We build flight, driving and ship simulators, each fitted to one customer's room. For cabins of one or two seats we need a low six-degree-of-freedom electric motion platform (Stewart type). It goes under a cabin that we supply, and we wire it to our own drive cabinet. We expect to take 60 a year.

The cabin stands on four M16 bolts at the corners of a 1,150 × 920 mm rectangle. The site provides a level concrete floor and M10 anchors. The cabinet runs on 220 V single phase and stands apart from the machine, so cables must unplug at the platform. The rooms are indoors, with some dust, and sessions fill up to 8 hours a day. Our technicians are not mechanics, so routine greasing should be rare and a failed motor should be replaceable on site.

People sit on this machine. The deck must stay up when power fails, and a broken limit wire must read as a limit reached.

| Need | Target or limit |
|---|---|
| Payload | 300 kg |
| Strength | twice the resting load |
| Surge and sway, from mid height | ±80 mm |
| Roll, pitch and yaw, from mid height | ±10° |
| Heave, total | at least 180 mm |
| Heave speed | at least 200 mm/s |
| Deck top above floor, lowered | at most 700 mm |
| Deck plan | within 1,600 × 1,350 mm |
| Mass without cabin or cabinet | at most 250 kg |
| Works cost without cabinet | at most €15,000 |

Motions are judged one at a time. The lowered height matters most, since riders step in from the floor and many rooms have ordinary ceilings.

---

**What each leg has to do**

The payload is 300 kg, and I allow about 45 kg for the deck. The legs lie flattest when the deck is down, so of the level poses that one loads them most. There each leg stands 411 mm high on a length of 545 mm, and carries 345 × 9.81 / 6 / 0.754 = 750 N. Twice the resting load is 1.5 kN. The drives must give more than that, since they also accelerate their own rotors and pulleys.

**A low deck from folded legs**

On base and deck alike, the joint pairs lie 472 mm from the centre. The joints are 132 mm apart in each pair, and the upper pairs are turned 60° from the lower. On equal circles the leg meets base and deck at the same angles, so one bracket serves all twelve joints.

A motor in line with its screw is simpler, but adds the motor's 196 mm to the leg. On the same circles, a 741 mm leg puts the deck at about 870 mm, well over the limit. So the motor lies beside the cylinder, 100 mm from the screw, and drives it by a belt. The closed leg is 545 mm and the deck top comes to 632 mm.

A stroke of 180 mm lifts the deck 219 mm. From mid height, 12° of roll or pitch uses the stroke between 8 and 171 mm; 100 mm of surge or sway needs less.

**Screw, motor and belt**

A 1 kW servo gives 3.18 N m at 3,000 rpm. Through a 1:1 belt and a 5 mm lead at 85 % efficiency, thrust is 3.18 × 2π / 0.005 × 0.85 = 3.4 kN, and speed is 50 × 5 = 250 mm/s. A 10 mm lead would halve the thrust to 1.7 kN, barely above the 1.5 kN case. The drive limits the peak to 5 kN, and the joints are sized for that.

The belt is a steel-corded T5, 20 mm wide, on 32-tooth pulleys. The motor slides 2 mm each way in its plate to tension it. Two sealed angular contact bearings in the rear head take thrust both ways, and their seals keep screw grease out of the belt room.

**Keeping the rod straight and unturned**

The rod is C45 tube, 35 mm outside and 25.4 mm inside, turned true to its bore, ground and chromed. A bronze bush in the front head and a PTFE band on the piston guide it. At full stroke their middles are still 68 mm apart.

Screw torque would spin the piston, so two bronze keys run in keyways in the barrel. At rated thrust, 3.2 N m at 26.3 mm radius over two flanks of 20 × 3.3 mm gives under 1 MPa.

With the rod held from turning, two universal joints leave the leg one freedom short. A double-row bearing in the rod fork supplies it.

**Joints that swing far without grease**

The joints swing through 51° about one pin and 43° about the other. Ordinary ball rod ends allow about 30° in all, so I use universal joints. A 20 mm pin rocks in the bracket and a 12 mm pin rocks in the fork. The thin one passes through the thick one and locks it.

Both pins are pressed into a steel block and rock in flanged PTFE-lined bushes, which suit small swings and need no greasing. At 5 kN each thin bush carries 2,500 / (12 × 12) = 17 MPa. Flange thickness varies, so shims from 0.3 to 0.8 mm set the end play. That is fitting work, paid for in assembly time.

**A tube deck and a flat base**

The deck is 1,400 × 1,190 mm, which encloses the cabin's bolts. A 6 mm plate of that size weighs 78 kg. About 11.4 m of 44.45 mm square tube with a 2 mm wall weighs 30 kg, so the deck is a welded tube grid. Sleeves through the tube at the four cabin bolts stop the bolts from crushing it.

The base is a 6.35 mm plate with flat bars on edge beneath it, 41 mm high in all. A rib runs directly under each lower joint. Twelve bosses carry the clamping force of the anchors straight to the floor.

**Processes that fit sixty machines and the cost limit**

Sixty machines need 360 legs a year. The cost limit speaks against casting dies at that number, and against left-hand and right-hand pieces, so all six legs use the same ones.

- Frames are sawn tube, flat bar and laser-cut plate, welded. This asks for straight cuts and plain mitres.
- Heads, casing and motor plate are milled from 6061, which also keeps the legs light. Forks, brackets and blocks are milled from C45.
- The barrel is the one piece worth a die. At 360 × 0.3 m, about 108 m of extrusion a year carries switch slots and screw ports along its whole length. One broach then sizes bore and keyways.
- Pins are turned from 16MnCr5, case-hardened and ground.
- Motors, ball screws, bearings, belts, pulleys and switches are bought.

**Ends of travel and loss of power**

A magnetic switch opens 2 mm past each end of the stroke, and the rubber buffer lies 10 mm further. Stopping from 250 mm/s in that space takes 0.25² / (2 × 0.010) = 3.1 m/s². The piston's magnet is 18 mm long, so the switch stays open as far as the buffer.

The switches give 24 V while clear. A broken wire or blown fuse therefore reads as a limit. Each motor has a brake that closes when its supply is lost.

**Cables that leave at one place**

No cable runs to the deck. Each motor's power and encoder conduits hang in free loops and follow the base rim to a panel on a tab, where thirteen couplers take the cabinet's plugs. Power and encoder plugs differ in size at the motor. Switch leads meet on a small board under a flush hatch, reached from above.

**Building and servicing it**

Each leg is built complete on the bench. The deck stands on trestles over the base while the legs slide in from outside, and each bracket is dowelled and bolted.

To change a motor, the technician first props the deck, since that leg's brake goes with the motor. He opens a cover under it, takes out one end screw and four flange screws, and draws the motor off its pulley. A cradle in the casing holds the pulley meanwhile. A belt change is harder: the casing also carries the foot fork, so the deck must be propped and the leg parted there.

**Check against the brief**

- Payload 300 kg: met on thrust for a centred cabin, 750 N resting against 3.4 kN rated. Tall or off-centre cabins are to be tested.
- Twice the resting load: to be tested on the welded frames. The legs need 1.5 kN of their 5 kN peak, and the deck's cross rail sees about 130 MPa from the vertical load.
- Surge and sway: met, ±100 mm.
- Roll, pitch and yaw: met, ±12°. Combined motions get less.
- Heave: met, 219 mm.
- Heave speed: met, 287 mm/s at the top, where it is slowest.
- Lowered height: to be checked with the screw brakes. It is 632 mm without them, and about 697 mm if they make the leg 50 mm longer.
- Deck plan: met, 1,400 × 1,190 mm.
- Mass: met by estimate as drawn, 210 kg against 250 kg. The screw brakes and longer legs are not in that figure, and must be weighed in once chosen.
- Cabin bolts, floor anchors and 220 V supply: met for fit; the anchors' hold in the floor is to be tested.
- Unplugging at the platform: met for power and signals, missed for the base's earth wire, which is held by a screw. It needs a locking plug, unless the buyer, still to be asked, wants it screwed.
- Broken limit wire: met at the platform; the cabinet's inputs must take a missing 24 V as a limit.
- Deck stays up without power: missed. The brake acts through the belt, so a broken belt frees that leg. Before release, each ball screw must get a power-off brake of its own that also closes when the belt fails, and this lengthens the leg and raises the deck. At twice the resting load it must hold 1,500 × 0.005 / 2π = 1.2 N m, and it may add at most 52 mm to the leg, which puts the deck at 699 mm. Its place on the screw, its wiring and what senses a broken belt are still to be worked out. The model still lacks these screw brakes and the leg length they add.
- Eight hours a day in dust: wear of screw, bushes and belt is to be tested.
- Rare greasing: joints and bearings need none. Screw and keys share one grease port per leg; the interval is to be tested.
- Motor change on site: met, with the deck propped and the belt tensioned again afterwards.
- Cost: not costed, so the €15,000 limit is open until bought parts are quoted and works hours added up, screw brakes included. Stock sections, common leg pieces and bought drives serve it.

The platform can't be used standing loose; it must be anchored.

design.py (build123d, millimetres) builds the pieces and their assembly, and ends with product, the parts list, where each made piece names the folder of its shop programs. Its other words: bodies: what moves as one, the first standing still; joins: how the copies of a body hold; joints: a tree, each at 0 in the pose drawn; stops: copies that meet at the end of a range; loops: pins that close a linkage; couples: gears, screws, belts and cables; cables: drawn only; order: each copy with the way it comes from, and how far; show: about six seconds of the product at work; stands: false if it is held, hung or bolted down; mounted: what a wall, door or bench holds; carries: the load of its use; yearly: how many are made in a year; spec: the ratings, loads, sizes and flows of such a product; drives: what moves each axis; tools: tool points with their payload. Part 1 of 3:

FILE: design.py
"""Six-axis electric motion platform for 300 kg: a welded base ring, six fold-back ball screw legs on universal joints, and a tube deck."""

from math import acos, atan2, cos, degrees, hypot, pi, radians, sin, sqrt, tan
from types import SimpleNamespace

from build123d import *


# ---------------------------------------------------------------- threads and edges
PITCH = {3: 0.5, 4: 0.7, 5: 0.8, 6: 1, 8: 1.25, 10: 1.5}
TAP_DRILL = {3: 2.5, 4: 3.3, 5: 4.2, 6: 5, 8: 6.8, 10: 8.5}
CLEAR = {3: 3.4, 4: 4.5, 5: 5.5, 6: 6.6, 8: 9, 10: 11}
COUNTERBORE = {4: (8, 4.5), 5: (10, 5.5), 8: (14, 8.5)}
HEAD_AND_KEY = {3: (5.5, 2.5), 4: (7, 3), 5: (8.5, 4), 6: (10, 5), 8: (13, 6), 10: (16, 8)}  # ISO 4762
FINE_PITCH = 1.5
COUNTERSINK = {size: (2.24 * size - CLEAR[size]) / 2 for size in (4, 5, 6)}  # depth of the cone for ISO 10642
LEAD_IN, EDGE = 0.5, 0.3
CUT_EDGE = 0.5  # chamfer on the frames' cut edges, for hands, cables and the powder coat
SLIP, PRESS = 0.04, 0.08  # off and on a shaft's diameter
DOWEL_PRESS, DOWEL_SLIP = 0.02, 0.03  # reamed under and over
SHIM = 0.5  # DIN 988, chosen at assembly to take out the play

# ---------------------------------------------------------------- base
LONG_SIDE_R, SHORT_SIDE_R, OPENING_R = 517, 643, 283  # from the centre to each side
PLATE_T, STRIP_T, STRIP_H = 6.35, 6.35, 34.925  # thicknesses
BASE_H = STRIP_H + PLATE_T
PAIRS = (0, 120, 240)  # where the lower joint pairs lie; the upper ones lie 60 further round
FRONT = Rot(Z=30)  # the frame of the base, with the tab toward -y
TAB_OUT, TAB_FRONT = 160, 144
MITRE = 30
SHORT_RIM = 2 * (2 * LONG_SIDE_R - SHORT_SIDE_R) / sqrt(3)
LONG_RIM = 2 * (2 * SHORT_SIDE_R - LONG_SIDE_R) / sqrt(3)
INNER_RIM = 2 * (OPENING_R + STRIP_T) * tan(radians(MITRE))
TAB_SIDE = TAB_OUT / cos(radians(MITRE))
RIB = SHORT_SIDE_R - OPENING_R - 2 * STRIP_T
ANCHOR_IN, ANCHOR_APART, ANCHOR_HOLE = 40, 58, 12  # two M10 floor anchors at each corner, which come with the site
BOSS_D, BOSS_WALL = 19.05, 3.5  # stands on the floor under each anchor's nut, on shims where the floor is low
PAD_L, PAD_W, PAD_T, PAD_CORNER = 160, 220, 12.7, 8

# ---------------------------------------------------------------- deck
DECK_L, DECK_W = 1400, 1190
TUBE, TUBE_WALL, TUBE_CORNER = 44.45, 2, 3
CROSS_RAIL_X = (-455, 236)
RAIL_Y = 400
INSERT_X, PAYLOAD_Y, PAYLOAD_HOLE = 575, 460, 18
PAYLOAD_SLEEVE, PAYLOAD_SLEEVE_HOLE = 23.812, 24  # keeps a bolt from crushing the tube; ground flush
VENT = 4  # under each tube
BAY_ENDS = (-DECK_L / 2 + TUBE / 2, *CROSS_RAIL_X, DECK_L / 2 - TUBE / 2)
BAYS = [((a + b) / 2, b - a - TUBE) for a, b in zip(BAY_ENDS, BAY_ENDS[1:])]  # middle and length of each rail
CROSS_RAIL = DECK_W - 2 * TUBE
INSERT = DECK_W / 2 - RAIL_Y - 1.5 * TUBE
INSERT_Y = RAIL_Y + TUBE / 2 + INSERT / 2
SEAT_L, SEAT_W = 124, 200

# ---------------------------------------------------------------- axes
JOINT_R, JOINT_Y = 472, 66  # both joint circles, and half the space within a pair
JOINT_H = 55  # from a bracket's sole to its joint
LEG, STROKE = 545, 180  # closed length between joints
SWITCH_PAST, BRAKING = 2, 10  # from each end of the stroke to where its limit switch opens, and on to the buffer; a loaded leg stops from full speed in 8
OVERRUN = SWITCH_PAST + BRAKING
LEAD = 5
FOOT_Z = BASE_H + PAD_T + JOINT_H
LEG_SPAN = (Vector(JOINT_R, -JOINT_Y).rotate(Axis.Z, 60) - Vector(JOINT_R, JOINT_Y)).length
HEAD_Z = FOOT_Z + sqrt(LEG**2 - LEG_SPAN**2)
DECK_Z = HEAD_Z + JOINT_H + PAD_T + TUBE / 2

# ---------------------------------------------------------------- universal joints, each about its centre
# The pins are tight in the block and rock in flanged PTFE-lined bushes, which need no grease; the flanges take the side thrust.
# A shim lies on each face of the block, picked from 0.3 to 0.8 to leave the end play whatever the flanges measure.
EAR_IN, EAR_T, END_PLAY = 21.5, 13, 0.05
EAR_OUT = EAR_IN + EAR_T
THICK_PIN, THICK_BUSH, THICK_BUSH_L, THICK_FLANGE, THICK_FLANGE_T = 20, 23, 11.5, 30, 1.5  # ISO 3547 form F, in an H7 seat
THIN_PIN, THIN_BUSH, THIN_BUSH_L, THIN_FLANGE, THIN_FLANGE_T = 12, 14, 12, 20, 1
BUSH_OVERSIZE, BUSH_PLAY = 0.06, 0.03  # a mandrel sizes each pair in line after pressing
THICK_SEAT_CHAMFER, THIN_SEAT_CHAMFER = THICK_FLANGE_T + 0.2, THIN_FLANGE_T + 0.2  # clears the bend of the flange
THICK_SHIM, THIN_SHIM = 28, 18
BLOCK_X, BLOCK_Y = (2 * (EAR_IN - flange - SHIM) - END_PLAY for flange in (THICK_FLANGE_T, THIN_FLANGE_T))
BLOCK_H, BLOCK_CORNER, BLOCK_LEAD_IN = 32, 3, 1
PIN_PRESS = 0.02
PIN_END = EAR_OUT + 0.5
PIN_HEAD_H, THIN_PIN_THREAD, THICK_PIN_TAIL = 7, 17, 4
THICK_PIN_FLATS, THIN_PIN_FLATS, PIN_FLATS_H = 24, 17, 5  # they clock the cross hole under the press, and hold the thin pin against its nut
PIN_CLIP_T, PIN_CLIP_GROOVE = 1.2, (19, -PIN_END - 1.3, -PIN_END)  # DIN 471
PIN_CROSS_HOLE = THIN_PIN + 1
PIN_NUT, PIN_WASHER_D, PIN_WASHER_T = 8, 23, 4  # 15 N m, through a hardened washer on to the journal's shoulder
THICK_JOURNAL, THIN_JOURNAL = THICK_PIN - 0.01, THIN_PIN - 0.01  # h6
UNDERCUT_R, UNDERCUT = 1, 0.3  # under each head, for the grinding wheel
THICK_NECK, THIN_NECK = ([(d, PIN_END - UNDERCUT_R), (d + 2 * (UNDERCUT_R - UNDERCUT), PIN_END - UNDERCUT_R), (d + 2 * (UNDERCUT_R - UNDERCUT), PIN_END)] for d in (THICK_JOURNAL, THIN_JOURNAL))
THICK_PIN_SHAPE = [(THICK_JOURNAL, -PIN_END - THICK_PIN_TAIL, 1), *THICK_NECK, (26, PIN_END, LEAD_IN), (26, PIN_END + PIN_HEAD_H, 2)]
THIN_PIN_SHAPE = [(PIN_NUT, -PIN_END - THIN_PIN_THREAD, 1), (PIN_NUT, -PIN_END), (THIN_JOURNAL, -PIN_END, LEAD_IN), *THIN_NECK, (20, PIN_END, LEAD_IN), (20, PIN_END + PIN_HEAD_H, 1.5)]
THIN_PIN_RELIEF = (6.2, -PIN_END - PIN_WASHER_T, -PIN_END - 1.5)  # the land behind it centres the washer
BRACKET_R, BRACKET_L, BRACKET_W, BRACKET_SOLE, BRACKET_CORNER = 19, 110, 60, 10, 4
BRACKET_KNEE, BRACKET_BLEND = -39, 10  # where the undercut flank of an ear leaves the sole
BRACKET_BOLTS = [(x, y) for x in (-45, 45) for y in (-51, -30)]
BRACKET_DOWELS = [(x, -12) for x in (-45, 45)]
BRACKET_DOWEL, BRACKET_DOWEL_L = 6, 22  # driven flush through the sole
PAD_BOLTS, PAD_DOWELS = ([(x, side * (JOINT_Y + y)) for side in (-1, 1) for x, y in spots] for spots in (BRACKET_BOLTS, BRACKET_DOWELS))
FORK_R, FORK_W, FORK_REACH, FORK_CORNER = 15, 46, 38, 4
FORK_SPIGOT, FORK_SPIGOT_H = 25, 4
FORK_SCREWS = [(x, y) for x in (-13, 13) for y in (-28, 28)]
FORK_THREAD_DEPTH = 13
SWIVEL_BORE, SWIVEL_D, SWIVEL_W = 15, 35, 15.9  # 3202
HUB_D, HUB_FROM, HUB_TO, HUB_SHOULDER = 44, 48, 63, 30
SWIVEL_FROM = FORK_REACH + 4
SWIVEL_WASHER_T = 5
SWIVEL_WASHER_SHAPE = [(20, 0), (20, SWIVEL_WASHER_T, EDGE)]
CIRCLIP_Z = SWIVEL_FROM + SWIVEL_W + SHIM
CIRCLIP_D, CIRCLIP_T, CIRCLIP_GROOVE = 37, 1.5, 1.6  # DIN 472 for a 35 bore

# ---------------------------------------------------------------- cylinder: z runs up the leg from the lower joint, x toward the motor
CASING_Z, CASING_FLOOR, CASING_H, MOTOR_PLATE_T = 52, 10, 45, 16
MOTOR_PLATE_Z = CASING_Z + CASING_H
MOTOR_Z = MOTOR_PLATE_Z + MOTOR_PLATE_T
REAR_HEAD_H, BARREL_L, FRONT_HEAD_H = 24, 300, 28
BARREL_Z = MOTOR_Z + REAR_HEAD_H
FRONT_HEAD_Z = BARREL_Z + BARREL_L
CENTRES = 100  # screw to motor
BELT_TRAVEL = 2  # the motor slides so far each way; it is pulled outward with 190 N, for 95 N in each span, and clamped
CASING_HALF, CASING_NOSE, CASING_EDGE = 52, 160, 1
CASING_OUTLINE = [(-CASING_HALF, -CASING_HALF, 8), (CASING_NOSE, -CASING_HALF, 20), (CASING_NOSE, CASING_HALF, 20), (-CASING_HALF, CASING_HALF, 8)]
BELT_ROOM_R, DEEP_ROOM_L = 39, 25  # the floor is deep at the screw's end only
CRADLE_PLAY, CRADLE_DEPTH = 0.5, 2  # under and round the motor pulley's flange, which lies in it while the motor is out
CASING_SCREWS = [(x, side * y) for x, y in ((-41, 39), (40, 45), (149, 28)) for side in (-1, 1)]
CASING_DOWELS, CASING_DOWEL, DOWEL_DEPTH = [(-45.5, 0), (22, 45.5)], 5, 9
WINDOW_Z, WINDOW_W, WINDOW_H, WINDOW_CORNER = 79, 28, 18, 6  # for looking at the belt
COVER_W, COVER_H, COVER_T, COVER_CORNER, COVER_EDGE, COVER_SCREW_Y = 58, 34, 9, 4, 2, 21
COVER_THREAD_DEPTH = 10
ACCESS_HOLE, ACCESS_D, ACCESS_T, ACCESS_SCREW_Y = 40, 62, 3.04, 25.5  # flush under the motor's end screw
ACCESS_RECESS = ACCESS_D + 1
ACCESS_SCREWS = [(CENTRES, side * ACCESS_SCREW_Y) for side in (-1, 1)]
BARREL, BARREL_CORNER, BARREL_BORE = 65, 6, 50  # ISO 15552 size 50; the bore is sized to H8
TIE_HOLES = [(x, y) for x in (-23.25, 23.25) for y in (-23.25, 23.25)]
TIE_THREAD_DEPTH = 24
SLOT_Y, SLOT_MOUTH, SLOT_W, SLOT_LIP, SLOT_DEPTH = 12, 3.4, 5.4, 1.4, 4
SLOT_ENTRY_W, SLOT_ENTRY_L = 5.6, 28  # where a switch drops in with the front head on
FLUTE_W, FLUTE_DEPTH, FLUTE_X = 2.5, 1.2, 19
CLIP_Z, CLIP_T, CLIP_BACK, CLIP_ARM, CLIP_BARB, CLIP_PLAY = (205, 310), 4.76, 4, 2.4, 0.7, 0.1  # they snap into the flutes, and press the upper switch's lead into its slot
KEYWAY_R = 28.4  # two, opposite
GREASE_PLUG, GREASE_HOLE = 6, 4  # the plug seats on its head, and ends inside the wall
BREATHER, BREATHER_PITCH, BREATHER_L, BREATHER_Z = 10, 1, 6, BARREL_Z + 20  # filters the air that the rod displaces; on the upper face, behind the motor
SPIGOT, REAR_SPIGOT_H, FRONT_SPIGOT_H = BARREL_BORE - SLIP, 6, 4
THRUST_BORE, THRUST_D, THRUST_W = 17, 40, 12  # 7203-2RS: their seals keep their own grease in, and the screw's out of the belt room
THRUST_Z = MOTOR_Z + 2
THRUST_SEAT, THRUST_SHOULDER = THRUST_Z - MOTOR_Z + 2 * THRUST_W, 34
THRUST_RELIEF = 1  # clear of the inner ring
# The tie screws clamp the outer rings through motor plate, shim and retainer. The shim is picked to hold the plate off the head by the nip until they are tight.
RETAINER_D, RETAINER_T, RETAINER_GAP, NIP = 47, 5, 1, 0.03  # the flange stays clear of the head with the narrowest bearings, 0.5 under
RETAINER_SHAPE = [(RETAINER_D - SLIP, -RETAINER_T, LEAD_IN), (RETAINER_D - SLIP, -RETAINER_GAP, EDGE), (THRUST_D - SLIP, -RETAINER_GAP), (THRUST_D - SLIP, THRUST_Z - MOTOR_Z + NIP, EDGE)]
BUFFER_D, BUFFER_T, REAR_BUFFER_BORE, FRONT_BUFFER_BORE = 48, 6, 26, 37
ROD, ROD_BORE, ROD_TIP_Z = 35, 25.4, 477  # drawn tube, turned true to its bore
ROD_GROUND = ROD - 0.07  # before its chrome
BUSH_D, BUSH_BORE, BUSH_L, ROD_PASS = 41, 35.1, 20, 37  # the bore closes by 0.06 when it is pressed in
BUSH_SHAPE = [(BUSH_D + PRESS, 0, LEAD_IN), (BUSH_D + PRESS, BUSH_L, LEAD_IN)]
SCRAPER_D, SCRAPER_H, SCRAPER_SEAT, SCRAPER_LIP = 45, 5, 9, ROD - 0.5  # sunk, so that its lip stays on the rod at the rear buffer

# Ball screw, piston and rod
SCREW, SCREW_END, SCREW_TIP = 20, 14, 10
SCREW_FROM_Z, SCREW_TRACK_END = 70, 413
TIP_BEARING_Z, TIP_BEARING_D, TIP_BEARING_W, TIP_SHOULDER = SCREW_TRACK_END + 5, 19, 5, 12.5  # 6800
LOCKNUT_H = 9
JOURNAL_Z, COLLAR_Z, SCREW_TO_Z = THRUST_Z - LOCKNUT_H - 2, THRUST_Z + 2 * THRUST_W, TIP_BEARING_Z + TIP_BEARING_W - 0.3
BALL_SCREW_SHAPE = [(SCREW_END, SCREW_FROM_Z, LEAD_IN), (SCREW_END, JOURNAL_Z), (THRUST_BORE, JOURNAL_Z, LEAD_IN), (THRUST_BORE, COLLAR_Z), (23.5, COLLAR_Z), (23.5, COLLAR_Z + 5), (SCREW, COLLAR_Z + 5),
                    (SCREW, SCREW_TRACK_END, 1.5), (TIP_SHOULDER, SCREW_TRACK_END), (TIP_SHOULDER, TIP_BEARING_Z), (SCREW_TIP, TIP_BEARING_Z), (SCREW_TIP, SCREW_TO_Z, LEAD_IN)]
TIP_GUIDE_D, TIP_GUIDE_H, TIP_GUIDE_FLATS = ROD_BORE - 0.3, 10, 22.5  # the air in the rod passes the flats
TIP_GUIDE_BORE, TIP_GUIDE_FLOOR = 17, 3
TIP_GUIDE_SHAPE = [(TIP_GUIDE_D, 0, 1), (TIP_GUIDE_D, TIP_GUIDE_H, 1)]
NUT_D, NUT_H, NUT_NOSE, NUT_FLATS = 38, 30, 15, 36  # three circuits; nose M35 x 1.5, which strips the piston at over 100 kN
NUT_Z = BARREL_Z + REAR_SPIGOT_H + BUFFER_T + OVERRUN
PISTON_Z = NUT_Z + NUT_H
PISTON_D, PISTON_H, PISTON_THREAD = 49, 44, 29
SKIRT, SKIRT_BORE = 25, NUT_D + 0.5  # reaches back over the nut, and leaves its flats free
MAGNET_D, MAGNET_SEAT, MAGNET_H, MAGNET_TO = 48, 43, 18, -6  # longer than the overrun, so that a switch stays open as far as the squeezed buffer
BAND_T, BAND_FROM, BAND_W, BAND_PLAY = 1.5, -4, 15, 0.02
BAND_SEAT = BARREL_BORE - 2 * BAND_T - BAND_PLAY
PISTON_SHAPE = [(MAGNET_SEAT, -SKIRT, LEAD_IN), (MAGNET_SEAT, MAGNET_TO), (PISTON_D, MAGNET_TO, LEAD_IN), (PISTON_D, PISTON_H, LEAD_IN)]
KEY_W, KEY_L, KEY_H, KEY_SEAT_R, KEY_AT, KEY_PLAY = 8, 28, 7.5, 20.5, 27, 0.1  # two share the screw's torque: 0.8 MPa on their flanks at rated thrust
GRUB_AT, PISTON_GREASE_AT = 39.5, PISTON_THREAD + 3
KEY_GREASE_HOLE, KEY_GREASE_X = 2, PISTON_GREASE_AT - KEY_AT  # from the rod's grease way through each key to its keyway
KEY_SEATS = [Rot(Z=turn) * Pos(-KEY_SEAT_R, 0, KEY_AT) * Rot(Y=-90) for turn in (-90, 90)]
GREASE_Z = PISTON_Z + PISTON_GREASE_AT + STROKE  # the piston's grease hole meets the port when the rod is out
ROD_Z = PISTON_Z + NUT_NOSE
ROD_L = ROD_TIP_Z - ROD_Z
ROD_THREAD, ROD_RELIEF_W, ROD_RELIEF_D = PISTON_THREAD - NUT_NOSE, 6, 32.6  # the relief is also the grease way
ROD_SHAPE = [(ROD, 0, 1), (ROD, ROD_THREAD), (ROD_GROUND, ROD_THREAD), (ROD_GROUND, ROD_L, LEAD_IN)]
CAP_THREAD, CAP_THREAD_L, CAP_FLANGE_T, CAP_FLATS = 28, 15, 4, 30
CAP_SHOULDER = LEG - SWIVEL_FROM - SWIVEL_W - ROD_TIP_Z
CAP_TOP = CAP_SHOULDER + SWIVEL_W - 0.3
CAP_SHAPE = [(CAP_THREAD, -CAP_THREAD_L, 1), (CAP_THREAD, 0), (ROD - 0.5, 0, 0.3), (ROD - 0.5, CAP_FLANGE_T, 0.3), (20, CAP_FLANGE_T), (20, CAP_SHOULDER, 0.3), (SWIVEL_BORE, CAP_SHOULDER), (SWIVEL_BORE, CAP_TOP, LEAD_IN)]
CAP_RELIEF = (25.7, -3, 0)
ROD_TIP_THREAD, ROD_TIP_BORE, CAP_SCREW_DEPTH = CAP_THREAD_L + 3, CAP_THREAD_L + 8, 17

# Belt drive, T5
TEETH, BELT_PITCH, BELT_W, BELT_BACK, BELT_TOOTH = 32, 5, 20, 1, 1.2
PULLEY_D, PULLEY_W, PULLEY_Z = 50.1, 22, 70  # steel pulleys, bought with their bores finished
GAP_W, GAP_DEPTH, GAP_FLANK, GAP_TIP_R, GAP_ROOT_R = 2.96, 1.25, 25, 0.6, 0.4  # DIN 7721 form SE, with little backlash
FLANGE_D, FLANGE_T = 56, 2
CRADLE_D, CRADLE_Z = FLANGE_D + 2 * CRADLE_PLAY, PULLEY_Z - FLANGE_T - CRADLE_PLAY
SCREW_DISC, DISC_SLIT, DISC_SQUEEZE = 26, 1.5, 0.04  # shrink disc 14 x 26
# The motor's pulley slides over its key by hand, so that no force goes through the motor's bearings and encoder.
# The end screw, at 7 N m, clamps its hub on the shaft's shoulder with 6 kN: that alone holds 10 N m, and the key doesn't knock as the motor reverses.
PULLEY_HUB, HUB_PROUD = 32, 1  # the hub stands past the shaft's end, for the washer to bear on
END_SCREW, END_THREAD_DEPTH, END_WASHER_D, END_WASHER_T = 6, 16, 28, 4  # centre thread DIN 332 DS M6
SHAFT_KEY, SHAFT_KEY_L, SHAFT_KEY_IN, SHAFT_KEYWAY, HUB_KEYWAY = 6, 25, 2, 3.5, 2.8  # DIN 6885 form A
SHAFT_PLAY = 0.02  # off the shaft in its H7 bore, and off the key

# Servo motor with the 100 flange; its power socket is MS size 18 and its encoder socket size 16S, so the plugs can't be swapped
MOTOR, MOTOR_FLANGE_T, MOTOR_RIBS_L, MOTOR_BODY_L, MOTOR_L = 100, 15, 108, 150, 196
MOTOR_PILOT, MOTOR_PILOT_H, MOTOR_PCD, MOTOR_SHAFT, MOTOR_SHAFT_L = 95, 3, 115, 19, 45
MOTOR_SHOULDER, MOTOR_SHOULDER_H = 25, 5
SHAFT_KEY_SEAT = Pos(MOTOR_SHAFT / 2 - SHAFT_KEYWAY, 0, SHAFT_KEY_IN + SHAFT_KEY_L / 2 - MOTOR_SHAFT_L) * Rot(Y=90)
PULLEY_HUB_FROM, PULLEY_HUB_TO = MOTOR_Z - MOTOR_SHAFT_L - HUB_PROUD, MOTOR_Z - MOTOR_SHOULDER_H
MOTOR_HOLES = MOTOR_PCD / sqrt(2)  # side of their square
MOTOR_SCREWS = [(CENTRES + x * MOTOR_HOLES / 2, y * MOTOR_HOLES / 2) for x in (-1, 1) for y in (-1, 1)]
MOTOR_PASS, PILOT_SLOT_W, PILOT_SLOT_DEPTH = 60, MOTOR_PILOT + 0.1, MOTOR_PILOT_H + 0.5
NUT_BAR_W, NUT_BAR_T, NUT_BAR_ROOM, NUT_BAR_POCKET = 16, 7.94, 16.6, 8.5  # slides with the motor, shut in by the casing
NUT_BARS = [(CENTRES, side * MOTOR_HOLES / 2) for side in (-1, 1)]
SHIELD_Z, SEAM = 130, 0.8  # where the rear end shield meets the ribbed body
NAMEPLATE_W, NAMEPLATE_L, NAMEPLATE_Z, CAP_LABEL = 22, 46, 43, 26
ENCODER_CAP, TERMINAL_BOX = 68, 18
POWER_SOCKET, ENCODER_SOCKET = (MOTOR / 2 + TERMINAL_BOX, 80), (ENCODER_CAP / 2, 174)  # out from the motor's axis, up from its flange
POWER_SHELL, ENCODER_SHELL, SOCKET_L = (28.575, 25.4 / 18), (25.4, 25.4 / 20), 12  # threads 1 1/8-18 and 1-20 UNEF
SOCKETS = ((POWER_SOCKET, POWER_SHELL), (ENCODER_SOCKET, ENCODER_SHELL))
PLUG_OUT, PLUG_DOWN, PLUG_BEND = 76, 74, 20
ENCODER_PLUG_TURN = 30
SWITCH_Z = (PISTON_Z + MAGNET_TO - MAGNET_H - SWITCH_PAST, PISTON_Z + MAGNET_TO + STROKE + SWITCH_PAST)  # a switch is open while any of the magnet is abreast of its middle
SWITCH_L, SWITCH_H, SWITCH_SCREW_AT = 26, 6, 8

# ---------------------------------------------------------------- wiring, in the frame of the base
CONDUIT, SENSOR_LEAD, SENSOR_CABLE = 13, 3, 7
CONDUIT_IN, CONDUIT_BEND = 47, 176  # the middle lane, from the outer rim
LEAD_R, LEAD_BEND = OPENING_R + 9, 90
# The cables lie two deep, a lane for each leg. Each saddle suits the lanes that pass it, and squeezes them; one holds each end of every free loop.
SADDLE_T, SADDLE_FOOT, SADDLE_L, CONDUIT_SQUEEZE, LEAD_SQUEEZE = 1.2, 13, 14, 0.6, 0.3
CONDUIT_SADDLES = {lanes: [Rot(Z=turn) * Pos(r - CONDUIT_IN + (lanes - 3) * CONDUIT / 2, along, BASE_H) for turn, r, along in spots] for lanes, spots in (
    (3, ((-90, LONG_SIDE_R, -180), (-90, LONG_SIDE_R, 190))),
    (2, ((-30, SHORT_SIDE_R, -40), (210, SHORT_SIDE_R, 40))),
    (1, ((30, LONG_SIDE_R, 0), (150, LONG_SIDE_R, 0), (90, SHORT_SIDE_R, -88), (90, SHORT_SIDE_R, 88))))}
LEAD_SADDLES = {lanes: [Rot(Z=turn) * Pos(LEAD_R + (lanes - 3) * SENSOR_LEAD / 2, along, BASE_H) for turn, along in spots] for lanes, spots in (
    (3, ((-90, -102), (-90, 102))), (2, ((-30, -100), (210, 100))), (1, ((30, 0), (150, 0))))}
LOOP_R, LOOP_Y, HEEL_Z = 340, 110, CASING_Z + 8  # where the loop of a leg's two leads is held, on the base and on the casing's heel
LEAD_SADDLES[1] += [Rot(Z=pair - 30) * Pos(LOOP_R, side * LOOP_Y, BASE_H) for pair in PAIRS for side in (-1, 1)]
HEEL, HEEL_THREAD_DEPTH = Plane((-CASING_HALF, 0, HEEL_Z), x_dir=(0, 1, 0), z_dir=(-1, 0, 0)).location, 11
# Each cable ends on the tab in a coupler of its own, power in the lower row and signals in the upper
PANEL_AT, PANEL_W, PANEL_H, PANEL_FOOT, PANEL_T, PANEL_BEND, PANEL_CORNER = (0, -598), 232, 72, 30, 2.28, 2.3, 4
POWER_COUPLER, SIGNAL_COUPLER, COUPLER_PITCH, COUPLER_TAIL, COUPLER_NOSE, COUPLER_NUT_T = 17, 15, 1, 40, 17, 4
COUPLER_STEP, COUPLER_FLAT, COUPLER_PLAY = 34, 1, 0.2  # leaves 12 round each nut for its socket and 13 round each plug for fingers; a flat in a D-hole keeps it from turning
POWER_ROW = [((k - 2.5) * COUPLER_STEP, 26) for k in range(6)]  # across and up
SIGNAL_ROW = [((k - 3) * COUPLER_STEP, 56) for k in range(7)]  # the limit switches' cable, then the encoders
COUPLER_HOLES = ((POWER_COUPLER + 2 * COUPLER_PLAY, POWER_ROW), (SIGNAL_COUPLER + 2 * COUPLER_PLAY, SIGNAL_ROW))
PANEL_SCREWS = [(side * 2 * COUPLER_STEP, 19) for side in (-1, 1)]
SENSOR_SOCKET_AT, SENSOR_SOCKET_THREAD, SENSOR_SOCKET_H, SENSOR_PLUG_H = (0, -440), 20, 40, 48
EARTH_AT, EARTH_TURN = (-135, -532), -50  # on a spot that is masked from the coat; the cabinet's earth wire lands here too
GROMMETS_AT, GROMMET_HOLE, GROMMET_STEP = [(-36, -312), (36, -312)], 22, 4.5
BOARD_AT, BOARD_L, BOARD_W, BOARD_T, BOARD_CORNER, BOARD_GAP = (0, -385), 164, 50, 1.6, 2, 5  # lies face up in a tray under the hatch
HATCH_L, HATCH_W, HATCH_CORNER, HATCH_GAP = 222, 66, 4, 0.6  # lies flush, and nothing hangs on it
TRAY_L, TRAY_W, TRAY_ROOM, TRAY_T, TRAY_BEND, TRAY_Z = 250, 70, 176, 3.04, 3.2, 2
TRAY_H = STRIP_H - TRAY_Z
HATCH_SCREWS = [(x, y) for x in (-103, 103) for y in (-20, 20)]
BOARD_HOLES, BOARD_HOLE = [(x, y) for x in (-77, 0, 77) for y in (-20, 20)], 3.2
BOARD_PLUGS_X = [side * (11.5 + 11 * k) for side in (-1, 1) for k in range(6)]
BOARD_PLUG_Y, BOARD_PLUG_H = 15.8, 9.8  # JST XH, plugged in from above
BOARD_OUTLET_X, BOARD_OUTLET_Y, BOARD_OUTLET_H, BOARD_PIN_PITCH = 36, -14, 11, 2.54
SWITCH_SCREW = Pos(-SWITCH_H, 0, SWITCH_SCREW_AT) * Rot(Y=-90)

UP = (Align.CENTER, Align.CENTER, Align.MIN)
DOWN = (Align.CENTER, Align.CENTER, Align.MAX)


# ================================================================ features
def polar(r, angle, z=0):
    return Vector(r * cos(radians(angle)), r * sin(radians(angle)), z)


def on_face(z, spots=((0, 0),), under=False):
    """Places on the level face at z, pointing out of it."""
    return Locations(*[Pos(x, y, z) * Rot(X=180 * under) for x, y in spots])


def bore(d, depth, lead_in=0.0):
    """A round hole into the face, with a chamfer at its mouth."""
    Cylinder(d / 2, depth, align=DOWN, mode=Mode.SUBTRACT)
    if lead_in:
        Cone(d / 2, d / 2 + lead_in, lead_in, align=DOWN, mode=Mode.SUBTRACT)


def slot(between, width, depth):
    """A round-ended slot along x into the face."""
    Box(between, width, depth, align=DOWN, mode=Mode.SUBTRACT)
    with GridLocations(between, 0, 2, 1):
        bore(width, depth)


def tapped(size, depth):
    """A blind thread, drilled three pitches deeper."""
    bore(size, depth)
    bore(TAP_DRILL[size], depth + 3 * PITCH[size])


def chamfered(shape):
    """The (diameter, z) corners of a turned outline whose corners are (diameter, z) or (diameter, z, chamfer)."""
    ends = [(0, shape[0][1]), *shape, (0, shape[-1][1])]
    out = []
    for before, (d, z, *edge), after in zip(ends, shape, ends[2:]):
        for other in (before, after) if edge else ():
            way = Vector((other[0] - d) / 2, other[1] - z).normalized() * edge[0]
            out.append((d + 2 * way.X, z + way.Y))
        out += [] if edge else [(d, z)]
    return out


def half_outline(shape):
    return [(0, shape[0][1]), *((d / 2, z) for d, z in chamfered(shape)), (0, shape[-1][1])]


def half_section(shape):
    """The face that is revolved about z to give that outline."""
    with BuildSketch(Plane.XZ) as section:
        Polygon(*half_outline(shape), align=None)
    return section.sketch


def ring_section(outside, inside, start, end):
    with BuildSketch(Plane.XZ) as section:
        with Locations((inside / 2, start)):
            Rectangle((outside - inside) / 2, end - start, align=Align.MIN)
    return section.sketch


def groove(d, start, end):
    revolve(ring_section(d + 20, d, start, end), Axis.Z, mode=Mode.SUBTRACT)


def rounded_outline(corners, z):
    """A level polygon whose corners are (x, y, radius)."""
    with BuildSketch(Plane.XY.offset(z)) as outline:
        Polygon(*[c[:2] for c in corners], align=None)
        for x, y, r in corners:
            if r:
                fillet(outline.vertices().sort_by_distance((x, y))[0], r)
    return outline.sketch


def d_shape(d):
    """A circle with a coupler's flat on its +y side."""
    with BuildSketch() as shape:
        Circle(d / 2)
        with Locations((0, -COUPLER_FLAT)):
            Rectangle(2 * d, d, mode=Mode.INTERSECT)
    return shape.sketch


def tangent_point(r, x, y, side):
    """Where a line from (x, y) touches the circle r about the origin, counterclockwise (1) or clockwise (-1) from that point."""
    return tuple(polar(r, degrees(atan2(y, x) + side * acos(r / hypot(x, y)))))[:2]


def hexagon(near, far):
    """Corners of a triangle with cut corners, in the frame of the base, from the right end of the front side."""
    half = (2 * near - far) / sqrt(3)
    return [tuple(Vector(far, y).rotate(Axis.Z, pair - 30))[:2] for pair in PAIRS for y in (-half, half)]


def saddle_screw_x(d, lanes):
    return lanes * d / 2 + SADDLE_T + SADDLE_FOOT / 2 + 1


def base_outline():
    root, front = TAB_FRONT / 2 + TAB_OUT * tan(radians(MITRE)), -LONG_SIDE_R - TAB_OUT
    return [*hexagon(LONG_SIDE_R, SHORT_SIDE_R), (-root, -LONG_SIDE_R), (-TAB_FRONT / 2, front), (TAB_FRONT / 2, front), (root, -LONG_SIDE_R)]


ANCHORS = [tuple(Vector(corner) + Vector(-ANCHOR_IN, side * ANCHOR_APART / 2).rotate(Axis.Z, 60 * k - 60))[:2] for k, corner in enumerate(hexagon(LONG_SIDE_R, SHORT_SIDE_R)) for side in (-1, 1)]
SADDLE_SCREWS = [tuple((at * Pos(side * saddle_screw_x(d, lanes))).position)[:2] for saddles, d, feet in ((CONDUIT_SADDLES, CONDUIT, (-1, 1)), (LEAD_SADDLES, SENSOR_LEAD, (1,))) for lanes in saddles for at in saddles[lanes] for side in feet]
HEEL_SCREW = HEEL * Pos(saddle_screw_x(SENSOR_LEAD, 1))
CONNECTOR_SCREWS = [(PANEL_AT[0] + x, PANEL_AT[1] + y) for x, y in PANEL_SCREWS]
BASE_THREADS = {6: [EARTH_AT], 5: SADDLE_SCREWS + CONNECTOR_SCREWS}


# ================================================================ base
def make_base_plate():
    with BuildPart() as plate:
        with BuildSketch():
            Polygon(*base_outline(), align=None)
            Polygon(*hexagon(OPENING_R, OPENING_R), align=None, mode=Mode.SUBTRACT)
            with Locations(BOARD_AT):
                RectangleRounded(HATCH_L + 2 * HATCH_GAP, HATCH_W + 2 * HATCH_GAP, HATCH_CORNER + HATCH_GAP, mode=Mode.SUBTRACT)
        extrude(amount=PLATE_T)
        chamfer(plate.edges().group_by(Axis.Z)[-1], CUT_EDGE)
        for d, spots in (*BASE_THREADS.items(), (SENSOR_SOCKET_THREAD, [SENSOR_SOCKET_AT]), (GROMMET_HOLE, GROMMETS_AT)):
            with on_face(PLATE_T, spots):
                bore(d, PLATE_T)
        with on_face(PLATE_T, ANCHORS):
            bore(ANCHOR_HOLE, PLATE_T, CUT_EDGE)
    return plate.part


def strip(length, mitre=MITRE):
    """Flat bar on edge along y, its long face on x = 0."""
    short = length / 2 - STRIP_T * tan(radians(mitre))
    with BuildPart() as bar:
        with BuildSketch():
            Polygon((0, -length / 2), (0, length / 2), (-STRIP_T, short), (-STRIP_T, -short), align=None)
        extrude(amount=STRIP_H)
    return bar.part


def make_long_rim():
    return strip(LONG_RIM)


def make_short_rim():
    return strip(SHORT_RIM)


def make_inner_rim():
    return strip(INNER_RIM)


def make_tab_side():
    return strip(TAB_SIDE)


def make_tab_front():
    return strip(TAB_FRONT)


def make_rib():
    return strip(RIB, 0)


def make_foot_boss():
    return ring(BOSS_D, BOSS_D - 2 * BOSS_WALL, STRIP_H)


def make_hatch():
    """One of its own screws lifts it by the thread in its middle."""
    with BuildPart() as hatch:
        with BuildSketch():
            RectangleRounded(HATCH_L, HATCH_W, HATCH_CORNER)
        extrude(amount=PLATE_T)
        with on_face(PLATE_T, HATCH_SCREWS):
            bore(CLEAR[5], PLATE_T, COUNTERSINK[5])
        with on_face(PLATE_T):
            bore(5, PLATE_T)
    return hatch.part


def make_board_tray():
    """A hat of sheet: the board stands on its floor, and the hatch lies on its flanges."""
    wall, flange = (TRAY_ROOM + TRAY_T) / 2, TRAY_H - TRAY_T / 2
    with BuildPart() as tray:
        with BuildSketch(Plane.XZ):
            with BuildLine():
                FilletPolyline((-TRAY_L / 2, flange), (-wall, flange), (-wall, TRAY_T / 2), (wall, TRAY_T / 2), (wall, flange), (TRAY_L / 2, flange), radius=TRAY_BEND + TRAY_T / 2)
            trace(line_width=TRAY_T)
        extrude(amount=TRAY_W / 2, both=True)
        for size, z, spots in ((3, TRAY_T, BOARD_HOLES), (5, TRAY_H, HATCH_SCREWS)):
            with on_face(z, spots):
                bore(size, TRAY_T)
    return tray.part


def make_coupler_panel():
    """An angle of sheet: its front is on y = 0, and its foot lies behind."""
    with BuildPart() as panel:
        with BuildSketch(Plane.YZ):
            RectangleRounded(2 * PANEL_H, 2 * PANEL_H, PANEL_BEND + PANEL_T, align=Align.MIN)
            with Locations((PANEL_T, PANEL_T)):
                RectangleRounded(2 * PANEL_H, 2 * PANEL_H, PANEL_BEND, align=Align.MIN, mode=Mode.SUBTRACT)
            Rectangle(PANEL_FOOT, PANEL_H, align=Align.MIN, mode=Mode.INTERSECT)
        extrude(amount=PANEL_W / 2, both=True)
        fillet(panel.edges().filter_by(Axis.Y).group_by(Axis.Z)[-1] + panel.edges().filter_by(Axis.Z).group_by(Axis.Y)[-1], PANEL_CORNER)
        for d, row in COUPLER_HOLES:
            with BuildSketch(Plane.XZ):
                with Locations(*row):
                    add(d_shape(d))
            extrude(amount=-PANEL_T, mode=Mode.SUBTRACT)
        with on_face(PANEL_T, PANEL_SCREWS):
            bore(CLEAR[5], PANEL_T)
    return panel.part


def joint_plate(length, width):
    """Carries a pair of brackets."""
    with BuildPart() as plate:
        with BuildSketch():
            RectangleRounded(length, width, PAD_CORNER)
        extrude(amount=PAD_T)
        chamfer(plate.edges().filter_by(Plane.XY), CUT_EDGE)
        with on_face(PAD_T, PAD_BOLTS):
            bore(10, PAD_T)
        with on_face(PAD_T, PAD_DOWELS):
            bore(BRACKET_DOWEL - DOWEL_PRESS, PAD_T, LEAD_IN)
    return plate.part


def make_base_pad():
    return joint_plate(PAD_L, PAD_W)


# ================================================================ deck
def make_deck_seat():
    return joint_plate(SEAT_L, SEAT_W)


def tube(length, mitred=False, hole_at=None):
    """Square tube along x. Mitred, its long face is toward -y."""
    with BuildPart() as member:
        with BuildSketch(Plane.YZ):
            RectangleRounded(TUBE, TUBE, TUBE_CORNER)
            RectangleRounded(TUBE - 2 * TUBE_WALL, TUBE - 2 * TUBE_WALL, TUBE_CORNER - TUBE_WALL, mode=Mode.SUBTRACT)
        extrude(amount=length / 2, both=True)
        for end in (-1, 1) if mitred else ():
            split(bisect_by=Plane((end * (length - TUBE) / 2, 0, 0), z_dir=(-end, -1, 0)))
        with BuildSketch(Plane.XY if mitred else Plane.XZ) as outline:  # the next tube leaves free a mitre's tip, and a square end's upper and lower edge
            Rectangle(length, TUBE)
            chamfer(outline.vertices(), CUT_EDGE)
        extrude(amount=TUBE, both=True, mode=Mode.INTERSECT)
        if hole_at is None:
            with on_face(-TUBE / 2, under=True):
                bore(VENT, TUBE_WALL)
        else:
            with on_face(TUBE / 2, [(hole_at, 0)]):
                bore(PAYLOAD_SLEEVE_HOLE, TUBE)
    return member.part


def make_long_side():
    return tube(DECK_L, mitred=True)


def make_short_side():
    return tube(DECK_W, mitred=True)


def make_cross_rail():
    return tube(CROSS_RAIL)


def make_left_rail():
    return tube(BAYS[0][1])


def make_middle_rail():
    return tube(BAYS[1][1])


def make_right_rail():
    return tube(BAYS[2][1])


def make_corner_insert():
    return tube(INSERT, hole_at=PAYLOAD_Y - INSERT_Y)


def make_payload_sleeve():
    return ring(PAYLOAD_SLEEVE, PAYLOAD_HOLE, TUBE)


# ================================================================ universal joints
def make_joint_bracket():
    """Its ears lean the way the leg does, so that the fork swings past them."""
    sole = BRACKET_SOLE - JOINT_H
    heel, knee = (-BRACKET_W, sole), (0, BRACKET_KNEE)
    with BuildPart() as bracket:
        with BuildSketch(Plane.YZ) as ear:
            with BuildLine():
                back, front = tangent_point(BRACKET_R, *heel, -1), tangent_point(BRACKET_R, *knee, 1)
                Polyline(back, heel, (0, sole), knee, front)
                ThreePointArc(front, (0, BRACKET_R), back)
            make_face()
            fillet(ear.vertices().sort_by_distance(knee)[0], BRACKET_BLEND)
        extrude(amount=EAR_OUT, both=True)
        Box(2 * EAR_IN, 4 * JOINT_H, 4 * JOINT_H, mode=Mode.SUBTRACT)
        with BuildSketch(Plane.XY.offset(-JOINT_H)):
            with Locations((0, -BRACKET_W / 2)):
                RectangleRounded(BRACKET_L, BRACKET_W, BRACKET_CORNER)
        extrude(amount=BRACKET_SOLE)
        with Locations(*[Rot(Y=turn) * Pos(Z=-EAR_IN) for turn in (-90, 90)]):
            bore(THICK_BUSH, EAR_T, THICK_SEAT_CHAMFER)
        with Locations(*[Rot(Y=turn) * Pos(Z=EAR_OUT) for turn in (-90, 90)]):
            bore(THICK_BUSH, EAR_T, LEAD_IN)
        with on_face(-JOINT_H, BRACKET_BOLTS, under=True):
            bore(CLEAR[10], BRACKET_SOLE)
        with on_face(-JOINT_H, BRACKET_DOWELS, under=True):
            bore(BRACKET_DOWEL + DOWEL_SLIP, BRACKET_SOLE, LEAD_IN)
    return bracket.part


def make_cross_block():
    """Its chamfers lead it in between the flanges of the bushes, and the shims in after it."""
    with BuildPart() as block:
        with BuildSketch():
            RectangleRounded(BLOCK_X, BLOCK_Y, BLOCK_CORNER)
        extrude(amount=BLOCK_H / 2, both=True)
        chamfer(block.edges().group_by(Axis.Z)[0] + block.edges().group_by(Axis.Z)[-1], BLOCK_LEAD_IN)
        with Locations(*[Rot(Y=turn) * Pos(Z=BLOCK_X / 2) for turn in (-90, 90)]):
            bore(THICK_JOURNAL - PIN_PRESS, BLOCK_X / 2, LEAD_IN)
        with Locations(*[Rot(X=turn) * Pos(Z=BLOCK_Y / 2) for turn in (-90, 90)]):
            bore(THIN_JOURNAL - PIN_PRESS, BLOCK_Y / 2, LEAD_IN)
    return block.part


def pin_section(shape, journal):
    with BuildSketch(Plane.XZ) as section:
        Polygon(*half_outline(shape), align=None)
        with Locations((journal / 2 - UNDERCUT + UNDERCUT_R, PIN_END - UNDERCUT_R)):
            Circle(UNDERCUT_R, mode=Mode.SUBTRACT)
    return section.sketch


def flats(across, top, depth):
    """Two flats that face x and -x."""
    with on_face(top, [(side * across, 0) for side in (-1, 1)]):
        Box(across, 2 * across, depth, align=DOWN, mode=Mode.SUBTRACT)


def make_thick_pin():
    with BuildPart() as pin:
        revolve(pin_section(THICK_PIN_SHAPE, THICK_JOURNAL), Axis.Z)
        groove(*PIN_CLIP_GROOVE)
        flats(THICK_PIN_FLATS, PIN_END + PIN_HEAD_H, PIN_FLATS_H)
        Cylinder(PIN_CROSS_HOLE / 2, 2 * THICK_PIN, rotation=(90, 0, 0), mode=Mode.SUBTRACT)
    return pin.part


def make_thin_pin():
    """Passes through the thick pin and locks it."""
    with BuildPart() as pin:
        revolve(pin_section(THIN_PIN_SHAPE, THIN_JOURNAL), Axis.Z)
        d, start, end = THIN_PIN_RELIEF
        with BuildSketch(Plane.XZ):
            with Locations((d / 2, start)):
                RectangleRounded(THIN_PIN, end - start, UNDERCUT_R, align=Align.MIN)
        revolve(axis=Axis.Z, mode=Mode.SUBTRACT)
        flats(THIN_PIN_FLATS, PIN_END + PIN_HEAD_H, PIN_FLATS_H)
    return pin.part


def fork(back):
    """Two ears for the thin pin, on a bridge that ends at z = back."""
    root = FORK_W / 2, FORK_REACH
    x, z = tangent_point(FORK_R, *root, -1)
    with BuildPart() as yoke:
        with BuildSketch(Plane.XZ):
            with BuildLine():
                Polyline((x, z), root, (root[0], back), (-root[0], back), (-root[0], root[1]), (-x, z))
                ThreePointArc((-x, z), (0, -FORK_R), (x, z))
            make_face()
        extrude(amount=EAR_OUT, both=True)
        Box(2 * FORK_W, 2 * EAR_IN, 2 * FORK_REACH, mode=Mode.SUBTRACT)
        with BuildSketch(Plane.XY.offset(back)):
            RectangleRounded(FORK_W, 2 * EAR_OUT, FORK_CORNER)
        extrude(amount=-back - FORK_R, mode=Mode.INTERSECT)
        with Locations(*[Rot(X=turn) * Pos(Z=-EAR_IN) for turn in (-90, 90)]):
            bore(THIN_BUSH, EAR_T, THIN_SEAT_CHAMFER)
        with Locations(*[Rot(X=turn) * Pos(Z=EAR_OUT) for turn in (-90, 90)]):
            bore(THIN_BUSH, EAR_T, LEAD_IN)
    return yoke.part


def make_foot_fork():
    with BuildPart() as yoke:
        add(fork(CASING_Z))
        revolve(half_section([(FORK_SPIGOT - SLIP, CASING_Z), (FORK_SPIGOT - SLIP, CASING_Z + FORK_SPIGOT_H, LEAD_IN)]), Axis.Z)
        with on_face(CASING_Z, FORK_SCREWS):
            tapped(6, FORK_THREAD_DEPTH)
    return yoke.part


def make_rod_fork():
    """Its hub holds the swivel bearing."""
    with BuildPart() as yoke:
        add(fork(HUB_FROM))
        revolve(half_section([(HUB_D, HUB_FROM), (HUB_D, HUB_TO, LEAD_IN)]), Axis.Z)
        with on_face(HUB_TO):
            bore(SWIVEL_D, HUB_TO - SWIVEL_FROM, LEAD_IN)
            bore(HUB_SHOULDER, HUB_TO - FORK_REACH)
        with on_face(CIRCLIP_Z + CIRCLIP_GROOVE):
            bore(CIRCLIP_D, CIRCLIP_GROOVE)
    return yoke.part


def make_swivel_washer():
    """Clamps the swivel's inner ring, and carries the leg's pull."""
    return sleeve(SWIVEL_WASHER_SHAPE, CLEAR[6], 0)

# ================================================================ cylinder
def make_belt_casing():
    cradle = CRADLE_Z - CASING_Z
    with BuildPart() as casing:
        extrude(rounded_outline(CASING_OUTLINE, 0), CASING_H)
        chamfer(casing.edges().group_by(Axis.Z)[0], CASING_EDGE)
        with on_face(CASING_H, [(CENTRES / 2, 0)]):
            slot(CENTRES, 2 * BELT_ROOM_R, CASING_H - cradle - CRADLE_DEPTH)
        with on_face(CASING_H, [(DEEP_ROOM_L / 2, 0)]):
            slot(DEEP_ROOM_L, 2 * BELT_ROOM_R, CASING_H - CASING_FLOOR)
        with on_face(CASING_H, [(CENTRES, 0)]):
            slot(2 * BELT_TRAVEL, CRADLE_D, CASING_H - cradle)
        with on_face(0, under=True):
            bore(FORK_SPIGOT, FORK_SPIGOT_H + 1, LEAD_IN)
        with on_face(CASING_FLOOR, FORK_SCREWS):
            bore(CLEAR[6], CASING_FLOOR, COUNTERSINK[6])
        with on_face(0, [(CENTRES, 0)], under=True):
            bore(ACCESS_HOLE, cradle)
            bore(ACCESS_RECESS, ACCESS_T)
        with on_face(cradle, ACCESS_SCREWS):
            bore(4, cradle)
        with on_face(0, CASING_SCREWS, under=True):
            bore(CLEAR[5], CASING_H)
            bore(*COUNTERBORE[5])
        with on_face(CASING_H, CASING_DOWELS):
            bore(CASING_DOWEL + DOWEL_SLIP, DOWEL_DEPTH, LEAD_IN)
        nose = Plane.YZ.offset(CASING_NOSE).shift_origin((CASING_NOSE, 0, WINDOW_Z - CASING_Z))
        with BuildSketch(nose):
            RectangleRounded(WINDOW_W, WINDOW_H, WINDOW_CORNER)
        extrude(amount=CENTRES - CASING_NOSE, mode=Mode.SUBTRACT)
        with Locations(*[nose.location * Pos(side * COVER_SCREW_Y, 0) for side in (-1, 1)]):
            tapped(4, COVER_THREAD_DEPTH)
        with Locations(Pos(Z=-CASING_Z) * HEEL_SCREW):
            tapped(5, HEEL_THREAD_DEPTH)
    return casing.part


def make_belt_cover():
    with BuildPart() as cover:
        with BuildSketch():
            RectangleRounded(COVER_W, COVER_H, COVER_CORNER)
        extrude(amount=COVER_T)
        chamfer(cover.edges().group_by(Axis.Z)[-1], COVER_EDGE)
        with on_face(COVER_T, [(-COVER_SCREW_Y, 0), (COVER_SCREW_Y, 0)]):
            bore(CLEAR[4], COVER_T)
            bore(*COUNTERBORE[4])
    return cover.part


def make_access_cover():
    """With it off, the end screw is taken out and the motor drawn from its pulley."""
    with BuildPart() as cover:
        with BuildSketch():
            Circle(ACCESS_D / 2)
        extrude(amount=ACCESS_T)
        with on_face(ACCESS_T, [(0, -ACCESS_SCREW_Y), (0, ACCESS_SCREW_Y)]):
            bore(CLEAR[4], ACCESS_T, COUNTERSINK[4])
    return cover.part


def make_motor_plate():
    with BuildPart() as plate:
        extrude(rounded_outline(CASING_OUTLINE, 0), MOTOR_PLATE_T)
        chamfer(plate.edges().group_by(Axis.Z)[-1], CASING_EDGE)
        with on_face(MOTOR_PLATE_T):
            bore(RETAINER_D, RETAINER_T + SHIM, LEAD_IN)
            bore(THRUST_SHOULDER, MOTOR_PLATE_T)
        with on_face(MOTOR_PLATE_T, [(CENTRES, 0)]):
            slot(2 * BELT_TRAVEL, PILOT_SLOT_W, PILOT_SLOT_DEPTH)
            slot(2 * BELT_TRAVEL, MOTOR_PASS, MOTOR_PLATE_T)
        chamfer(plate.faces().sort_by(Axis.Z)[-1].inner_wires().sort_by(SortBy.LENGTH)[-1].edges(), LEAD_IN)
        with on_face(MOTOR_PLATE_T, MOTOR_SCREWS):
            slot(2 * BELT_TRAVEL, CLEAR[8], MOTOR_PLATE_T)
        with on_face(0, NUT_BARS, under=True):
            slot(MOTOR_HOLES + 2 * BELT_TRAVEL, NUT_BAR_ROOM, NUT_BAR_POCKET)
        with on_face(0, TIE_HOLES, under=True):
            bore(CLEAR[8], MOTOR_PLATE_T)
            bore(*COUNTERBORE[8])
        with on_face(0, CASING_SCREWS, under=True):
            bore(5, MOTOR_PLATE_T)
        with on_face(0, CASING_DOWELS, under=True):
            bore(CASING_DOWEL - DOWEL_PRESS, DOWEL_DEPTH, LEAD_IN)
    return plate.part


def make_nut_bar():
    """Takes two of the motor's screws behind the slots of its plate."""
    with BuildPart() as bar:
        with BuildSketch():
            SlotCenterToCenter(MOTOR_HOLES, NUT_BAR_W)
        extrude(amount=NUT_BAR_T)
        with on_face(NUT_BAR_T, [(side * MOTOR_HOLES / 2, 0) for side in (-1, 1)]):
            bore(8, NUT_BAR_T)
    return bar.part


def head(height, spigot):
    """A square end piece with its spigot on top."""
    with BuildPart() as end:
        with BuildSketch():
            RectangleRounded(BARREL, BARREL, BARREL_CORNER)
        extrude(amount=height)
        chamfer(end.edges().group_by(Axis.Z)[0], LEAD_IN)
        revolve(half_section([(SPIGOT, height), (SPIGOT, height + spigot, LEAD_IN)]), Axis.Z)
        with on_face(height, TIE_HOLES):
            bore(CLEAR[8], height)
    return end.part


def make_rear_head():
    with BuildPart() as end:
        add(head(REAR_HEAD_H, REAR_SPIGOT_H))
        with on_face(0, under=True):
            bore(THRUST_D, THRUST_SEAT, LEAD_IN)
            bore(THRUST_SHOULDER, THRUST_SEAT + THRUST_RELIEF)
            bore(REAR_BUFFER_BORE, REAR_HEAD_H + REAR_SPIGOT_H)
    return end.part


def make_front_head():
    with BuildPart() as end:
        add(head(FRONT_HEAD_H, FRONT_SPIGOT_H))
        with on_face(FRONT_HEAD_H + FRONT_SPIGOT_H):
            bore(BUSH_D, BUSH_L, LEAD_IN)
        with on_face(0, under=True):
            bore(SCRAPER_D, SCRAPER_SEAT, LEAD_IN)
            bore(ROD_PASS, FRONT_HEAD_H)
        with on_face(0, TIE_HOLES, under=True):
            bore(*COUNTERBORE[8])
    return end.part


def barrel_bore(stock=0):
    """The bore and its two keyways, with that stock on each face."""
    with BuildSketch() as section:
        Circle(BARREL_BORE / 2 - stock)
        Rectangle(KEY_W - 2 * stock, 2 * (KEYWAY_R - stock))
    return section.sketch


def barrel_section(stock=0):
    """The bore, four screw ports, switch slots in two faces and flutes in the others."""
    with BuildSketch() as section:
        RectangleRounded(BARREL, BARREL, BARREL_CORNER)
        add(barrel_bore(stock), mode=Mode.SUBTRACT)
        with GridLocations(BARREL - SLOT_LIP - SLOT_DEPTH, 2 * SLOT_Y, 2, 2):
            RectangleRounded(SLOT_DEPTH - SLOT_LIP, SLOT_W, 0.5, mode=Mode.SUBTRACT)
        with GridLocations(BARREL, 2 * SLOT_Y, 2, 2):
            Rectangle(SLOT_LIP + SLOT_DEPTH, SLOT_MOUTH, mode=Mode.SUBTRACT)
        with GridLocations(2 * FLUTE_X, BARREL, 2, 2):
            RectangleRounded(FLUTE_W, 2 * FLUTE_DEPTH, 0.8, mode=Mode.SUBTRACT)
        with Locations(*TIE_HOLES):
            Circle(TAP_DRILL[8] / 2, mode=Mode.SUBTRACT)
    return section.sketch


def make_barrel():
    with BuildPart() as barrel:
        extrude(barrel_section(), BARREL_L)
        for z in (0, BARREL_L):
            with on_face(z, TIE_HOLES, under=z == 0):
                bore(8, TIE_THREAD_DEPTH)
        for d, z in ((GREASE_PLUG, GREASE_Z), (BREATHER, BREATHER_Z)):
            with Locations(Pos(BARREL / 2, 0, z - BARREL_Z) * Rot(Y=90)):
                bore(d, BARREL / 2)
        with BuildSketch(Plane.YZ.offset(-BARREL / 2)):
            with Locations((-SLOT_Y, BARREL_L), (SLOT_Y, BARREL_L)):
                SlotCenterToCenter(2 * SLOT_ENTRY_L, SLOT_ENTRY_W, rotation=90)
        extrude(amount=SLOT_DEPTH, mode=Mode.SUBTRACT)
    return barrel.part


def sleeve(shape, inside, lead_in=EDGE):
    """A turned piece with a plain bore through it."""
    start, end = shape[0][1], shape[-1][1]
    with BuildPart() as turned:
        revolve(half_section(shape), Axis.Z)
        for z in (start, end):
            with on_face(z, under=z == start):
                bore(inside, end - start, lead_in)
    return turned.part


def plain(d, length, edge=EDGE):
    return [(d, 0, edge), (d, length, edge)]


def make_bearing_retainer():
    return sleeve(RETAINER_SHAPE, THRUST_SHOULDER)


def make_rod_bush():
    return sleeve(BUSH_SHAPE, BUSH_BORE, LEAD_IN)


def ring(outside, inside, height):
    with BuildPart() as flat:
        revolve(ring_section(outside, inside, 0, height), Axis.Z)
    return flat.part


def make_rear_buffer():
    return ring(BUFFER_D, REAR_BUFFER_BORE, BUFFER_T)


def make_front_buffer():
    return ring(BUFFER_D, FRONT_BUFFER_BORE, BUFFER_T)


def make_piston():
    """One thread takes the ball nut from behind and the rod from the front; the two butt and lock each other."""
    with BuildPart() as piston:
        revolve(half_section(PISTON_SHAPE), Axis.Z)
        for d, depth, z, under in ((SKIRT_BORE, SKIRT, -SKIRT, True), (ROD, PISTON_H, PISTON_H, False)):
            with on_face(z, under=under):
                bore(d, depth, LEAD_IN)
        groove(BAND_SEAT, BAND_FROM, BAND_FROM + BAND_W)
        for seat in KEY_SEATS:
            with Locations(seat * Pos(Z=KEY_H)):
                slot(KEY_L - KEY_W, KEY_W, KEY_H)
                with Locations((KEY_GREASE_X, 0)):
                    bore(KEY_GREASE_HOLE, KEY_SEAT_R)
        with Locations(Pos(Z=GRUB_AT)):
            Cylinder(5 / 2, PISTON_D + 2, rotation=(0, 90, 0), mode=Mode.SUBTRACT)
        with Locations(Pos(PISTON_D / 2, 0, PISTON_GREASE_AT) * Rot(Y=90)):
            bore(GREASE_HOLE, PISTON_D / 2)
    return piston.part


def make_key():
    """It has a grease hole toward each end, so that it fits either way round."""
    with BuildPart() as key:
        with BuildSketch():
            SlotOverall(KEY_L - KEY_PLAY, KEY_W - KEY_PLAY)
        extrude(amount=KEY_H)
        with on_face(KEY_H, [(side * KEY_GREASE_X, 0) for side in (-1, 1)]):
            bore(KEY_GREASE_HOLE, KEY_H)
    return key.part


def make_rod():
    with BuildPart() as rod:
        revolve(half_section(ROD_SHAPE), Axis.Z)
        groove(ROD_RELIEF_D, ROD_THREAD, ROD_THREAD + ROD_RELIEF_W)
        with on_face(ROD_L):
            bore(ROD_BORE, ROD_L)
            bore(CAP_THREAD, ROD_TIP_THREAD)
            bore(CAP_THREAD - FINE_PITCH, ROD_TIP_BORE)
        with Locations(Pos(ROD / 2, 0, ROD_THREAD + ROD_RELIEF_W / 2) * Rot(Y=90)):
            bore(GREASE_HOLE, ROD / 2)
    return rod.part


def make_rod_cap():
    with BuildPart() as cap:
        revolve(half_section(CAP_SHAPE), Axis.Z)
        groove(*CAP_RELIEF)
        Box(CAP_FLATS, 2 * ROD, 4 * CAP_TOP, mode=Mode.INTERSECT)
        with on_face(CAP_TOP):
            tapped(6, CAP_SCREW_DEPTH)
    return cap.part


def make_tip_guide():
    """Rides on a ball bearing at the screw's tip, and only slides in the rod."""
    with BuildPart() as guide:
        revolve(half_section(TIP_GUIDE_SHAPE), Axis.Z)
        with on_face(TIP_GUIDE_H):
            bore(TIP_BEARING_D - PRESS, TIP_GUIDE_H - TIP_GUIDE_FLOOR, LEAD_IN)
        with on_face(0, under=True):
            bore(TIP_GUIDE_BORE, TIP_GUIDE_H, EDGE)
        flats(TIP_GUIDE_FLATS, TIP_GUIDE_H, TIP_GUIDE_H)
    return guide.part
